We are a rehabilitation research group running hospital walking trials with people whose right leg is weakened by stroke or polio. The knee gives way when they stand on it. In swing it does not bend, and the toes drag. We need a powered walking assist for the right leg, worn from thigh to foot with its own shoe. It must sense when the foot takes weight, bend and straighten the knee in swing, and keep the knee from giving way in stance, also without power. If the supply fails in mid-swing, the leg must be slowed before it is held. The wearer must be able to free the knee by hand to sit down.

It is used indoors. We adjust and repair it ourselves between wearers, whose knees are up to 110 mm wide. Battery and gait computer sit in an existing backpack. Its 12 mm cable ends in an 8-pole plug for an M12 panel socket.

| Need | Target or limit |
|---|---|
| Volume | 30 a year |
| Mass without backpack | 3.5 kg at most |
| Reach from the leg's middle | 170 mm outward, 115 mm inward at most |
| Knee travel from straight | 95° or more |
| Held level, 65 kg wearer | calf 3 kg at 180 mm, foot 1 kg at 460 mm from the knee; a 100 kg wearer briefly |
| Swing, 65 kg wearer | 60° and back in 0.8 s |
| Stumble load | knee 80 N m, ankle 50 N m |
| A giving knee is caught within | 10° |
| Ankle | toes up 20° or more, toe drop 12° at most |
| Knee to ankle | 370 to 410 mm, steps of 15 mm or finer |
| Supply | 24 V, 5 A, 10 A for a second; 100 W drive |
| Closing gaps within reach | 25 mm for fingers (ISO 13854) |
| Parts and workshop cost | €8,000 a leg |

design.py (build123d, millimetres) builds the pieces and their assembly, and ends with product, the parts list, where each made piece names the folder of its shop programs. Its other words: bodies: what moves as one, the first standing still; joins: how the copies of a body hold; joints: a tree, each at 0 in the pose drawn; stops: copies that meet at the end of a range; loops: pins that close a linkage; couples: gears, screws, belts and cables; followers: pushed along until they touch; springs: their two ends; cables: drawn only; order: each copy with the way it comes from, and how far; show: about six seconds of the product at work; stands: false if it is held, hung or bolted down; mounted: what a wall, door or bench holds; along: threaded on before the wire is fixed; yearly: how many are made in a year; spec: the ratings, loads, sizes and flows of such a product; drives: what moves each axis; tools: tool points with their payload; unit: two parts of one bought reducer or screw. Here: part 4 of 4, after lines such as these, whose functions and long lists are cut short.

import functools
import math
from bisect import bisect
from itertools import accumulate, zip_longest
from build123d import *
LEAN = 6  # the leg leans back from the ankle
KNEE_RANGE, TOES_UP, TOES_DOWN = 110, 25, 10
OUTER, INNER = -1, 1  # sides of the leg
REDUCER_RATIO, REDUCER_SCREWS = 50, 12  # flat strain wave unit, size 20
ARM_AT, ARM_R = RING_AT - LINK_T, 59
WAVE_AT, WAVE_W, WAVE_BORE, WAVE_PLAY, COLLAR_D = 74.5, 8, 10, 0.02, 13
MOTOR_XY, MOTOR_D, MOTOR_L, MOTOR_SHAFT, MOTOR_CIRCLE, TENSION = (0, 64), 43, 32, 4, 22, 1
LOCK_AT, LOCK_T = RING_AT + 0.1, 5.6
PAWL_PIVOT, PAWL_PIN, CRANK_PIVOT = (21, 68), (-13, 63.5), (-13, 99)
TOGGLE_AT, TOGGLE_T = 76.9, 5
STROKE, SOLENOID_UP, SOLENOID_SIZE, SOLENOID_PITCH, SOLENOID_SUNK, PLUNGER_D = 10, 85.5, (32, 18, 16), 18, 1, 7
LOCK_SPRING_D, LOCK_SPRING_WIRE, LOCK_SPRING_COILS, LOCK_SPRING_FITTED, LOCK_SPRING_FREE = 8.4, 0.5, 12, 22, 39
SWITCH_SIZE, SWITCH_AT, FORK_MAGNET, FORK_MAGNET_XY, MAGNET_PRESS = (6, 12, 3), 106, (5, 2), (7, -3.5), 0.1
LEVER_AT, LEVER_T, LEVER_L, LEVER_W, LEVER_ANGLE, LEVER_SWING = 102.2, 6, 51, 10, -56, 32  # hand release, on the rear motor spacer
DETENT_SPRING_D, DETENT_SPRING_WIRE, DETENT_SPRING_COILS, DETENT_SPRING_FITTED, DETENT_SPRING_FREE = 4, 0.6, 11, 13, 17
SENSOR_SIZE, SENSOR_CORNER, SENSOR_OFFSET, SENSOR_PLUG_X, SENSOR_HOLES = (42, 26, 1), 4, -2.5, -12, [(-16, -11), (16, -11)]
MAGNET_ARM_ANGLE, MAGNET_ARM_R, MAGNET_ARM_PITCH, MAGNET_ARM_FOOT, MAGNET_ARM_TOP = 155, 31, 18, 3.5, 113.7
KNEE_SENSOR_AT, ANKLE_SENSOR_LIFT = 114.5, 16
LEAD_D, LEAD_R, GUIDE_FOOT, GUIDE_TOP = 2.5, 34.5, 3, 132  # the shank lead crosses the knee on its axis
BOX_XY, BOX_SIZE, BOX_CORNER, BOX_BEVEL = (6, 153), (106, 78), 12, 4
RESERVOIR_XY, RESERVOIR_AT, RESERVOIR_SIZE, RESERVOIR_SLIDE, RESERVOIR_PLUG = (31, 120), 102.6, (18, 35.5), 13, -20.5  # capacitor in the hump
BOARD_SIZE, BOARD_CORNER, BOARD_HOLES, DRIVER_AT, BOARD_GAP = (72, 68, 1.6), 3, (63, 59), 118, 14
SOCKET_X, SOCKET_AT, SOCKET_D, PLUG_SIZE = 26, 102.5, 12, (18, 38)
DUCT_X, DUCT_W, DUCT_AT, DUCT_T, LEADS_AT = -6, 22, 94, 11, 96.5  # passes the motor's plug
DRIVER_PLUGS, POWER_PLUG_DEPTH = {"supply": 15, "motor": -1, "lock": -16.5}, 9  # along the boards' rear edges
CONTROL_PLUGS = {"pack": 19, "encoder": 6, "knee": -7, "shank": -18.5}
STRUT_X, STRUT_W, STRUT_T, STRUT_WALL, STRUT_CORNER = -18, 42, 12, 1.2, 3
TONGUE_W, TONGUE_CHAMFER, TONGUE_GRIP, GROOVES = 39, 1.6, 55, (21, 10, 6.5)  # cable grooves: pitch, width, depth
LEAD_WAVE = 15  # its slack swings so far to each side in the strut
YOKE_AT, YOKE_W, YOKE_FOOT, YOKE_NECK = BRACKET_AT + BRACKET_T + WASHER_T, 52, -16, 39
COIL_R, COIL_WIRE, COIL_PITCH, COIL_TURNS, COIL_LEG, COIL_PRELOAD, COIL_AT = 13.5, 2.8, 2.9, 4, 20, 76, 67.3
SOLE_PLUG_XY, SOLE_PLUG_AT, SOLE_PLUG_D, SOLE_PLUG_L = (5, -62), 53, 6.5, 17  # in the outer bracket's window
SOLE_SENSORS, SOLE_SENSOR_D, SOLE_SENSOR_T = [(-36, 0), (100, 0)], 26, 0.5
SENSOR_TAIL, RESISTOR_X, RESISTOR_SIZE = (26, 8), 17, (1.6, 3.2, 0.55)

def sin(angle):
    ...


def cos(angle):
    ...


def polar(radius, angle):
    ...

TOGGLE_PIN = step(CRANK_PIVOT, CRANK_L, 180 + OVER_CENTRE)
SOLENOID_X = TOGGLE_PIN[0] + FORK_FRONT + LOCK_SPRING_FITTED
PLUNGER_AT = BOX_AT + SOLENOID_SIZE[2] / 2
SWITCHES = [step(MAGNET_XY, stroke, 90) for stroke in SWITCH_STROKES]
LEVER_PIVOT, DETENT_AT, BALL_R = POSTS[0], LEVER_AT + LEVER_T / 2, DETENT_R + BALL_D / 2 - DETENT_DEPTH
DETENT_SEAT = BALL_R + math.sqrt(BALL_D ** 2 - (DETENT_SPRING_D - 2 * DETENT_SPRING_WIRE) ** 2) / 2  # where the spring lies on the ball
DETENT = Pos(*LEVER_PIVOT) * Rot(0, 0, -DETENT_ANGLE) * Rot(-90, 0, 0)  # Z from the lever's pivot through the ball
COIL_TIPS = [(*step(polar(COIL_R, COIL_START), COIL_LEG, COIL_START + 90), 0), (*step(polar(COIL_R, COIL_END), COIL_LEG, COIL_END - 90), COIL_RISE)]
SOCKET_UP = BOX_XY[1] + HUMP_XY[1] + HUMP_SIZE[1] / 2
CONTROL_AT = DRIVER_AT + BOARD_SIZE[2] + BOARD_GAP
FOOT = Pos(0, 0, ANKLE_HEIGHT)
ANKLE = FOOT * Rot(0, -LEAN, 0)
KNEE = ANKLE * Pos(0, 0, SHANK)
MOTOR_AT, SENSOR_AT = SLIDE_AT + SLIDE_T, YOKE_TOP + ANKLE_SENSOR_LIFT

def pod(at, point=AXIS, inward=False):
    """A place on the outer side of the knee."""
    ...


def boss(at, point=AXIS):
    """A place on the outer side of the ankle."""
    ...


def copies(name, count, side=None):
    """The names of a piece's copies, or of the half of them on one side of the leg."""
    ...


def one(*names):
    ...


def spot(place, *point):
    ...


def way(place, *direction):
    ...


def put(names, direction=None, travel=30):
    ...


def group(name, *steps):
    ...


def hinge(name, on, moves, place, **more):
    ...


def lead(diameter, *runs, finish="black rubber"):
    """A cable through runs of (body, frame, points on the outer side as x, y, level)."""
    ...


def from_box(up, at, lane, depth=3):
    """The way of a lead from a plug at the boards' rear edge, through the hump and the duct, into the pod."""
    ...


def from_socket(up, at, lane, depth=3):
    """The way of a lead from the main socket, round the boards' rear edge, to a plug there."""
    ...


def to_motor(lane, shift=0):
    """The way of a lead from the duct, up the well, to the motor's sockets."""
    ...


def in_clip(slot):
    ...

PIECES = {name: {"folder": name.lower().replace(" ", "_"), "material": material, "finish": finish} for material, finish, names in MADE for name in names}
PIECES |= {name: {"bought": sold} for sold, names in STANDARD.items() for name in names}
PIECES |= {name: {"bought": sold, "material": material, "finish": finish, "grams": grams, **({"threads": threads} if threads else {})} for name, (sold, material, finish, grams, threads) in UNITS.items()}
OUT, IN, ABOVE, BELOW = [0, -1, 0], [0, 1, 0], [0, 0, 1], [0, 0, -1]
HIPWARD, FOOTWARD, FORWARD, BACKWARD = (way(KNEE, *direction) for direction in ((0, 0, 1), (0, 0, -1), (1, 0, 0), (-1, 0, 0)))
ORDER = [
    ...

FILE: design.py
    group("shoe", put("Midsole-1"), put(one("Foot plate", "Toe pad"), ABOVE), put("Shoe sock-1", ABOVE), put([*copies("Sole sensor", 2), "Heel counter-1"], ABOVE, 70),
          put(copies("Sole resistor", 2), ABOVE), put("Insole-1", ABOVE, 70),
          put("@upper", ABOVE, 120), put(one("Heel sole", "Toe sole"), BELOW)),
    group("box", put("Box back-1"), put(copies("Box insert", 8), OUT), {"put": ["Hold-up capacitor-1"], "path": [[RESERVOIR_SLIDE * v for v in HIPWARD], [0, -50, 0]]},
          put("Main socket-1", HIPWARD), put("Socket nut-1", FOOTWARD, 16)),
    put("Chassis-1"), put(copies("Lock pivot", 2), OUT),
    put("@output", OUT), put(copies("Spline screw", REDUCER_SCREWS), IN), put("Knee pad-1", IN),
    put("Lock link-1", OUT), put(["@pawl"], OUT), put(["@crank"], OUT), put("@upright", OUT), put("Short post screw-1", OUT),
    put("Large pulley-1", OUT), put("Large pulley screw-1", HIPWARD, 20), put("@fairing", OUT), put(copies("Fairing screw", 3), IN), put("@shin", IN), put(copies("Shin screw", 6, OUTER), OUT),
    put("@base", OUT, 50), put(copies("Base screw", 4), OUT), put(copies("Motor spacer", 2), OUT), put("Release lever-1", OUT),
    put("@motor", OUT, 40), put(copies("Post washer", 2), OUT), put(copies("Long post screw", 2), OUT, 40),
    put("@magnet", OUT), put(copies("Magnet arm screw", 2), OUT), put(copies("Sensor spacer", 2), OUT), put("Knee board-1", OUT), put("Lead guide-1", OUT), put(copies("Knee sensor screw", 2), OUT),
    put("@Outer ankle", FOOTWARD, 70), put(copies("Length screw", 4, OUTER), IN), put("Ankle cap-1", OUT), put("@cover", OUT, 60), put(copies("Knee cover screw", 3), IN),
    put("@cuff", IN, 60), put([*copies("Outer band screw", 4), *copies("Outer cuff screw", 4)], OUT), {"put": ["Sole plug-1"], "path": [[0, 0, -5], [0, 40, 0]]}, put("@shoe", IN, 60),
    put("@inner side", IN, 60), put([*copies("Inner band screw", 4), *copies("Inner cuff screw", 4), *copies("Shin screw", 6, INNER)], IN), put(copies("Flange screw", 6), BELOW),
    put("@box", OUT), put(copies("Box mounting screw", 4), OUT, 60), put("Driver board-1", OUT, 40), put(copies("Board standoff", 4), OUT), put("Control board-1", OUT),
    put(copies("Board screw", 4), OUT), put("Box bezel-1", OUT), put(copies("Box screw", 4), OUT), put("Box face-1", OUT), put("Main plug-1", HIPWARD),
]

DRIVER_TOP, CONTROL_TOP, FRONT_EDGE = DRIVER_AT + 6, CONTROL_AT + 3.7, BOX_XY[0] + BOARD_SIZE[0] / 2
MOTOR_TAB, LINK_R = MOTOR_XY[1] + MOTOR_D / 2 + 6, (CONTROL_AT - DRIVER_AT) / 2
FRONT_GROOVE, REAR_GROOVE = (STRUT_X + k * GROOVES[0] / 2 for k in (1, -1))
TO_THE_AXIS = [(-50, 46, 115), (-38, 26, 131), (-20, 12, 141), (-8, 4.5, 141), (-2, 1, 137.5), (0, 0, GUIDE_TOP), (0, 0, GUIDE_TOP - 4)]
FROM_THE_AXIS = [*((*polar(r, MAGNET_ARM_ANGLE), at) for r, at in ((2.2, 122.2), (7.5, 120), (17, 120), (LEAD_R - 7.5, 120), (LEAD_R - 2.2, 117.8), (LEAD_R, 112.5), (LEAD_R, 106))),
                 (13.5, -34, 99.5), (9.5, -40.5, 96.6), (5, -47, 95.8), (1, -51, 91.5), (-3.5, -52.8, 85), (-6.5, -56, 80), (FRONT_GROOVE, -62, 78.2), (FRONT_GROOVE, -72, 78.5)]
# Between the tongues the shank lead lies in a wave, which pays out when the strut is set longer
DOWN_THE_STRUT = [(FRONT_GROOVE, 320, 78.5), (FRONT_GROOVE, 260, 78.5), (FRONT_GROOVE, 242, 78.5), (STRUT_X, 216, 78), (STRUT_X - LEAD_WAVE, 190, 78), (STRUT_X, 162, 75.6), (STRUT_X + LEAD_WAVE, 134, 68.8),
                  (STRUT_X, 108, 62.8), (REAR_GROOVE, 82, 62), (REAR_GROOVE, 52, 61.8), (REAR_GROOVE, 44, 63),
                  (-27, 37, 68), (-22.5, 28.5, 71.5), (-17.5, 22, 77.5), (-13.5, 16.5, 82.7), (SENSOR_PLUG_X, 10.5, SENSOR_AT + 2.5)]
# The pack on the wearer's back is a cabinet of its own: lithium battery 24 V 90 Wh with protection and fuse, gait computer, buzzer, relay and stop button.
# 24 V, 5 A rated, 10 A for a second at most: pack, main cable, socket, driver J1, 7 A fuse. Three half bridges feed the knee motor (J2, 9 A rms at peak torque); each leg has a shunt that is read both ways.
# Held rail, 24 V through a diode, with 6800 uF behind it (J5): it lasts 0.12 s or more after the supply has gone, and feeds the two rails that follow.
# The 12 V solenoid (J3), through a 0.75 A time-lag fuse. A peak-and-hold chip chops it to 1.5 A for 40 ms (6 N, warm and at 21 V), then 0.7 A (4.9 N seated, 0.41 A rms in the fuse),
# whatever the processor does; its spring asks 1.8 to 2.9 N. A shorted transistor draws 2 A, and opens the fuse in a few seconds.
# 12 V, 50 mA and 3.3 V, 10 mA: regulators on the driver, for the gates, the current amplifiers, the stop logic, the stop line and the lock's two Hall switches (J3).
# The knee is driven into bending only while the second switch says that the pawl is clear; with neither on, the pawl is stalled or a lead is broken.
# The stop button (which also opens the pack's relay), a supply under 18 V or a reset of the processor shorts the motor through the lower transistors, and freezes the solenoid as it is.
# That brakes rotor and leg from 300 to under 30 deg/s in 0.12 s. Only then do the bridges and the solenoid go off: the pawl drops into the next tooth, with under 30 N m on the reducer.
# 24 V through a 0.5 A fuse and the link cable; from it 5 V, 0.3 A: step-down on the control board, for CAN (J2) and the motor's encoder and Hall sensors (J3).
# 3.3 V, 0.15 A: regulator on the control board; processor, thigh sensor, knee angle board (J4), and by the shank lead (J5) the ankle angle board and, by the sole plug, the two sole sensors.
# A resistor across each sole sensor's tail gives 0.3 V with the foot in the air; a cut lead or a pulled plug gives 0 V, and the knee then stays locked.
CABLES = [
    lead(12, ("thigh", KNEE, [(SOCKET_X, SOCKET_UP + 1.5 + PLUG_SIZE[1], SOCKET_AT), (24, 246, 102), (10, 292, 100), (-15, 354, 98), (-44, 409, 95)])),
    *(lead(1.8, ("thigh", KNEE, from_socket(DRIVER_PLUGS["supply"] + 2 * k, DRIVER_TOP, -2 * k, POWER_PLUG_DEPTH)), finish=colour) for k, colour in ((1, "red plastic"), (-1, "black plastic"))),
    lead(2.5, ("thigh", KNEE, from_socket(CONTROL_PLUGS["pack"], CONTROL_TOP, 0))),
    lead(1, ("thigh", KNEE, [(FRONT_EDGE + 3 * (0 < angle < 180) + LINK_R * sin(angle), BOX_XY[1], CONTROL_TOP - LINK_R * (1 + cos(angle))) for angle in range(0, 181, 30)])),  # flat, 15 cores
    *(lead(1, ("thigh", KNEE, [(RESERVOIR_XY[0] + 3.75 * k, RESERVOIR_XY[1] + RESERVOIR_SIZE[1], RESERVOIR_AT), (33 + 2 * k, 161, 104.5), (37 + k, 161.5 + k, 111), (42.5 + k, 153 + k, 115.8), (48 + k, 142, 117.5),
                               (47.5 + k, 135.5 - k, 121.5), (FRONT_EDGE - 2, BOX_XY[1] + RESERVOIR_PLUG - k, DRIVER_TOP - 1.5)]), finish=colour) for k, colour in ((1, "red plastic"), (-1, "black plastic"))),
    *(lead(1.8, ("thigh", KNEE, [*from_box(DRIVER_PLUGS["motor"] + 4 * k, DRIVER_TOP, 4.2 + 2 * k, POWER_PLUG_DEPTH), *to_motor(4.2 + 2 * k)]), finish=colour)
      for k, colour in ((-1, "red plastic"), (0, "yellow plastic"), (1, "blue plastic"))),
    lead(2.5, ("thigh", KNEE, [*from_box(CONTROL_PLUGS["encoder"], CONTROL_TOP, -3.8), *to_motor(-3.8, 2.5)])),
    lead(2, ("thigh", KNEE, [*from_box(DRIVER_PLUGS["lock"] + 4, DRIVER_TOP, 8.4), (2.6, 100.5, 103), (5, 99.5, 108.5), (12, 97.5, 112), (26, 95, 114), (35, 92, 114), (39, SOLENOID_UP + 3, PLUNGER_AT + SOLENOID_SIZE[2] / 2)])),
    *(lead(1.6, ("thigh", KNEE, [*from_box(DRIVER_PLUGS["lock"] - 1 - 2 * k, DRIVER_TOP, lane), (DUCT_X + lane, 100.3, 103), (DUCT_X + lane, 98, 108.3), (x - 2 - 4 * k, 93.5, 109.6), (x, y + SWITCH_SIZE[1] / 2, SWITCH_AT + 2.2)]))
      for k, (lane, (x, y)) in enumerate(zip((-1.6, 0.2), SWITCHES))),
    lead(LEAD_D, ("thigh", KNEE, [*from_box(CONTROL_PLUGS["knee"], CONTROL_TOP, -6.5), (-12.5, 100.3, 103), (-13.5, 97, 110), (-20, 89.5, 114.5), (-32, 82.5, 115), (-43, 75, 112.5), in_clip(1),
                                  (-45, 48, 114), (-34, 35, 119), (-15, 30.5, 120), (-3, 24.5, 118.3), (0, 15.5, KNEE_SENSOR_AT + 2.5)])),
    lead(LEAD_D, ("thigh", KNEE, [*from_box(CONTROL_PLUGS["shank"], CONTROL_TOP, -9.2), (-15.2, 100.8, 103), (-16.2, 98.5, 110), (-22, 91.8, 114.5), (-34, 85.5, 115), (-46.5, 77, 112.5), in_clip(-1), *TO_THE_AXIS]),
         ("shank", KNEE, FROM_THE_AXIS), ("shank", ANKLE, DOWN_THE_STRUT)),
    lead(2, ("shank", ANKLE, [(0, -15.5, SENSOR_AT + 2.5), (1.2, -22, 82), (4.5, -26, 75)]), ("foot", FOOT, [(3, -31, 60), (4.5, -38, 54), (SOLE_PLUG_XY[0], SOLE_PLUG_XY[1] + SOLE_PLUG_L, SOLE_PLUG_AT)])),
    *(lead(1, ("foot", FOOT, [*((SOLE_PLUG_XY[0] + k * off, up, at) for off, up, at in ((1, SOLE_PLUG_XY[1] - SOLE_PLUG_L, SOLE_PLUG_AT), (1, -85.5, 52), (1, -90.8, 47), (1, -92, 40), (1, -91.8, 33), (1, -89, 27.5),
                                                                                     (1, -85.9, 22), (2, -85.4, 14), (7, -85.4, 4))), (x - k * SENSOR_TAIL[0], -85.4, 0)]))
      for k, (x, _) in zip((-1, 1), SOLE_SENSORS)),
]

PRESSED = [
    ("Chassis-1", copies("Lock pivot", 2)), ("Input shaft-1", copies("Bearing inner ring", 2)),
    ("Shank arm-1", ["Stop pin-1", *copies("Sector dowel", 2)]), ("Lock pawl-1", ["Pawl pin-1"]), ("Lock crank-1", ["Toggle pin-1"]), ("Release fork-1", ["Fork magnet-1"]),
    ("Ankle yoke-1", ["Bush-1"]), ("Ankle yoke-2", ["Bush-2"]), ("Inner leaf-1", ["Bush-3"]),
    ("Main socket-1", ["Main plug-1"]), ("Sole socket-1", ["Sole plug-1"]),  # the plugs latch in their sockets, and let go when pulled by the sleeve
    # The inserts are knurled, and melted in with a hot tip
    ("Knee cover-1", copies("Knee cover insert", 3)), ("Fairing-1", copies("Fairing insert", 3)), ("Box back-1", copies("Box insert", 8)), ("Thigh shell-1", copies("Cuff insert", 8)), ("Shin band-1", copies("Shin insert", 6)),
    *((f"{name} {part} cover-1", copies(f"{part.title()} cover insert", 4, side)) for name, side in (("Outer", OUTER), ("Inner", INNER)) for part in ("ankle", "foot")),
]
GLUED = [
    ("Input shaft-1", ["Wave generator-1"]),  # retaining compound takes its thrust, the key its torque
    ("Thigh shell-1", ["Thigh wrap-1"]),  # along its inner edge only: the other edge lifts to let the leg in
    ("Chassis-1", ["Knee pad-1"]), ("Magnet arm-1", ["Magnet-1"]), ("Spring pin-1", ["Magnet-2"]), ("Stop pin-1", ["Stop pad-1"]), ("Inner leaf-1", ["Hinge cap-1"]),
    ("Outer ankle cover-1", ["Ankle cap-1"]), ("Thigh shell-1", one("Thigh arch", "Thigh liner")), ("Thigh band-1", [*copies("Band plug", 2), "Thigh arch-1"]), ("Shin band-1", ["Shin liner-1"]),
    ("Pod base-1", copies("Lock switch", 2)), ("Outer foot cover-1", ["Sole socket-1"]), ("Box back-1", ["Hold-up capacitor-1"]),
    *((f"Strut-{k}", [f"Ankle yoke-{k}", f"Length plate-{k}"]) for k in (1, 2)),  # epoxy on bare metal; it fills the play round the yoke's tongue, and leaves the grooves free
    *((f"Sole sensor-{k}", [f"Sole resistor-{k}"]) for k in (1, 2)),  # conductive adhesive, across both tracks of the tail
    ("Shoe sock-1", [*copies("Sole sensor", 2), *one("Foot plate", "Toe pad", "Heel counter")]), ("Shoe upper-1", ["Heel counter-1"]), ("Midsole-1", one("Foot plate", "Toe pad", "Shoe upper", "Heel sole", "Toe sole")),
]
SEWN = [("Shoe upper-1", one("Shoe sock", "Shoe zip", "Shoe rand", "Outer piping", "Inner piping"))]
SNAPPED = [("Box bezel-1", ["Box face-1"])]
RESTING = [("Shoe sock-1", ["Insole-1"])]  # it lifts out, to reach the sensors

product = {
    "name": "Walking assist for the right leg",
    "yearly": 30,
    "pieces": PIECES,
    "bodies": {
        "thigh": ["Chassis-1"],
        "shank": [*one("Shank arm", "Flexspline", "Reducer cap", "Lock sector", "Stop pin", "Stop pad", "Magnet arm", "Magnet", "Fairing", "Shin band", "Shin liner", "Inner leaf", "Hinge cap",
                       "Spring anchor", "Ankle spring", "Outer ankle cover", "Inner ankle cover", "Ankle cap", "Outer ankle back", "Inner ankle back"), "Bearing outer ring-2", "Ankle board-1",
                  *(name for piece in (("Ring screw", REDUCER_SCREWS), ("Sector screw", 3), ("Sector dowel", 2), ("Magnet arm screw", 2), ("Fairing insert", 3), ("Fairing screw", 3), ("Shin insert", 6), ("Shin screw", 6),
                                       ("Strut", 2), ("Length plate", 2), ("Length screw", 4), ("Yoke screw", 4), ("Ankle yoke", 2), ("Bush", 3), ("Stop screw", 4), ("Sensor standoff", 2), ("Ankle sensor screw", 2),
                                       ("Ankle cover insert", 4), ("Ankle cover screw", 4)) for name in copies(*piece))],
        "foot": [*one("Foot plate", "Outer foot bracket", "Inner foot bracket", "Outer foot cover", "Inner foot cover", "Spring pin", "Hinge pin", "Insole", "Toe pad", "Midsole", "Heel sole", "Toe sole",
                      "Shoe upper", "Shoe sock", "Shoe zip", "Heel counter", "Shoe rand", "Outer piping", "Inner piping", "Sole socket", "Sole plug"), "Magnet-2",
                 *(name for piece in (("Stop post", 2), ("Thrust washer", 2), ("Ankle pin screw", 4), ("Foot cover insert", 4), ("Foot cover screw", 4), ("Flange screw", 6),
                                      ("Sole sensor", 2), ("Sole resistor", 2)) for name in copies(*piece))],
        "input": [*one("Input shaft", "Key", "Wave generator", "Large pulley", "Large pulley screw"), *copies("Bearing inner ring", 2)],
        "rotor": one("Motor rotor", "Small pulley", "Small pulley screw"),
        "plunger": one("Solenoid plunger", "Release fork", "Fork magnet"),
        "lever": one("Release lever"),
        "ball": one("Detent ball"),
        "crank": one("Lock crank", "Toggle pin"),
        "link": one("Lock link"),
        "pawl": one("Lock pawl", "Pawl pin"),
    },
    "joins": [[name, base, how] for how, pairs in (("press", PRESSED), ("glue", GLUED), ("sew", SEWN), ("snap", SNAPPED), ("rests", RESTING)) for base, names in pairs for name in names],

    "joints": [
        # The struts' length and the straps are set once for a wearer, and are drawn as set
        hinge("knee", "thigh", "shank", pod(ARM_AT), range=[0, KNEE_RANGE], after={"lock": STROKE}),
        hinge("ankle", "shank", "foot", boss(YOKE_AT), range=[-TOES_UP - LEAN, TOES_DOWN - LEAN], holds_by="load"),  # the wearer's foot moves it against the spring
        hinge("knee input", "thigh", "input", pod(WAVE_AT)),
        hinge("motor", "thigh", "rotor", pod(MOTOR_AT, MOTOR_XY)),
        {"name": "lock", "type": "slide", "on": "thigh", "moves": "plunger", "at": spot(pod(PLUNGER_AT, (SOLENOID_X, SOLENOID_UP))), "axis": FORWARD, "range": [0, STROKE]},
        # The lever's nose drives the fork before it, and the plunger goes along
        hinge("release", "thigh", "lever", pod(DETENT_AT, LEVER_PIVOT), range=[-LEVER_SWING, 0], after={"lock": STROKE}, holds_by=["Detent ball-1", "Release lever-1"]),
        {"name": "detent", "type": "slide", "on": "thigh", "moves": "ball", "at": spot(pod(DETENT_AT) * DETENT, 0, 0, BALL_R), "axis": way(pod(DETENT_AT) * DETENT, 0, 0, 1), "range": [0, 1]},
        hinge("lock crank", "thigh", "crank", pod(LOCK_AT, CRANK_PIVOT)),
        hinge("lock link", "crank", "link", pod(TOGGLE_AT, TOGGLE_PIN)),
        hinge("lock pawl", "thigh", "pawl", pod(LOCK_AT, PAWL_PIVOT)),
    ],
    "loops": [
        {"between": ["link", "pawl"], "at": spot(pod(TOGGLE_AT, PAWL_PIN)), "axis": [0, 1, 0]},
        {"between": ["plunger", "crank"], "type": "slot", "at": spot(pod(PLUNGER_AT, TOGGLE_PIN)), "axis": [0, 1, 0], "along": HIPWARD},
    ],
    "couples": [
        {"follows": "knee input", "drive": "knee", "ratio": -REDUCER_RATIO, "between": ["Wave generator-1", "Flexspline-1"], "unit": True},
        {"follows": "motor", "drive": "knee input", "between": ["Small pulley-1", "Large pulley-1"], "belt": "Belt-1"},
    ],
    "followers": [{"joint": "detent", "between": ["Detent ball-1", "Release lever-1"], "toward": -1}],
    "stops": [
        *({"joint": "knee", "at": at, "between": ["Chassis-1", "Stop pad-1"]} for at in (0, KNEE_RANGE)),
        {"joint": "ankle", "at": TOES_DOWN - LEAN, "between": ["Stop post-1", "Stop screw-1"]},
        {"joint": "ankle", "at": -TOES_UP - LEAN, "between": ["Stop post-1", "Stop screw-2"]},
        {"joint": "lock", "at": 0, "between": ["Toggle pin-1", "Outer upright-1"]},
        {"joint": "lock", "at": STROKE, "between": ["Solenoid plunger-1", "Solenoid frame-1"]},
        *({"joint": "release", "at": at, "between": ["Release lever-1", "Pod base-1"]} for at in (-LEVER_SWING, 0)),
    ],
    "springs": [
        {"copy": "Lock spring-1", "from": ["thigh", spot(pod(PLUNGER_AT, (SOLENOID_X, SOLENOID_UP)))], "to": ["plunger", spot(pod(PLUNGER_AT, (SOLENOID_X - LOCK_SPRING_FITTED, SOLENOID_UP)))]},
        {"copy": "Detent spring-1", "from": ["thigh", spot(pod(DETENT_AT) * DETENT, 0, 0, DETENT_SEAT + DETENT_SPRING_FITTED)], "to": ["ball", spot(pod(DETENT_AT) * DETENT, 0, 0, DETENT_SEAT)]},
        {"copy": "Ankle spring-1", "from": ["foot", spot(boss(COIL_AT), *COIL_TIPS[0])], "to": ["shank", spot(boss(COIL_AT), *COIL_TIPS[1])]},
    ],
    "drives": [
        {"joint": "knee", "by": ["Motor stator-1", "Motor rotor-1"], "rated": 15, "peak": 32, "speed": 300, "brake": False},  # 100:1 at 75%; in a stop the shorted motor brakes the knee, then the lock holds it against bending
        {"joint": "lock", "by": ["Solenoid frame-1", "Solenoid plunger-1"], "rated": 3, "peak": 10, "speed": 200},  # pulling in and seated, at 1 A; the motor unloads the pawl first
    ],
    "tools": [  # it has no tool: these are the calf and the foot of a 65 kg wearer, at their centres of mass
        {"on": "Shin band-1", "at": spot(KNEE, 0, 0, -180), "payload_kg": 3},
        {"on": "Foot plate-1", "at": [45, 0, 55], "payload_kg": 1},
    ],
    "cables": CABLES,
    "order": ORDER,
    "show": [
        {"move": {"ankle": -12}, "seconds": 0.6},
        {"move": {"lock": STROKE}, "seconds": 0.3},
        {"move": {"knee": 65, "ankle": TOES_DOWN - LEAN}, "seconds": 1},
        {"move": {"knee": 0, "ankle": -LEAN}, "seconds": 1},
        {"move": {"lock": 0}, "seconds": 0.3},
        {"move": {"lock": STROKE}, "seconds": 0.3},
        {"move": {"release": -LEVER_SWING}, "seconds": 0.3},
        {"move": {"knee": 100, "ankle": -TOES_UP - LEAN}, "seconds": 1.2},
        {"move": {"knee": 0, "ankle": 0}, "seconds": 1.2},
        {"move": {"release": 0}, "seconds": 0.3},
        {"move": {"lock": 0}, "seconds": 0.3},
    ],
    "stands": False,
    "mounted": ["Thigh shell-1"],  # it is worn: the straps hold the cuff on the thigh, and the shoe carries the weight in stance
    "spec": {"grams": 3500, "volts": 24, "watts": 100, "loads": [{"joint": "knee", "newton_metres": 80}, {"joint": "ankle", "newton_metres": 50}]},
}
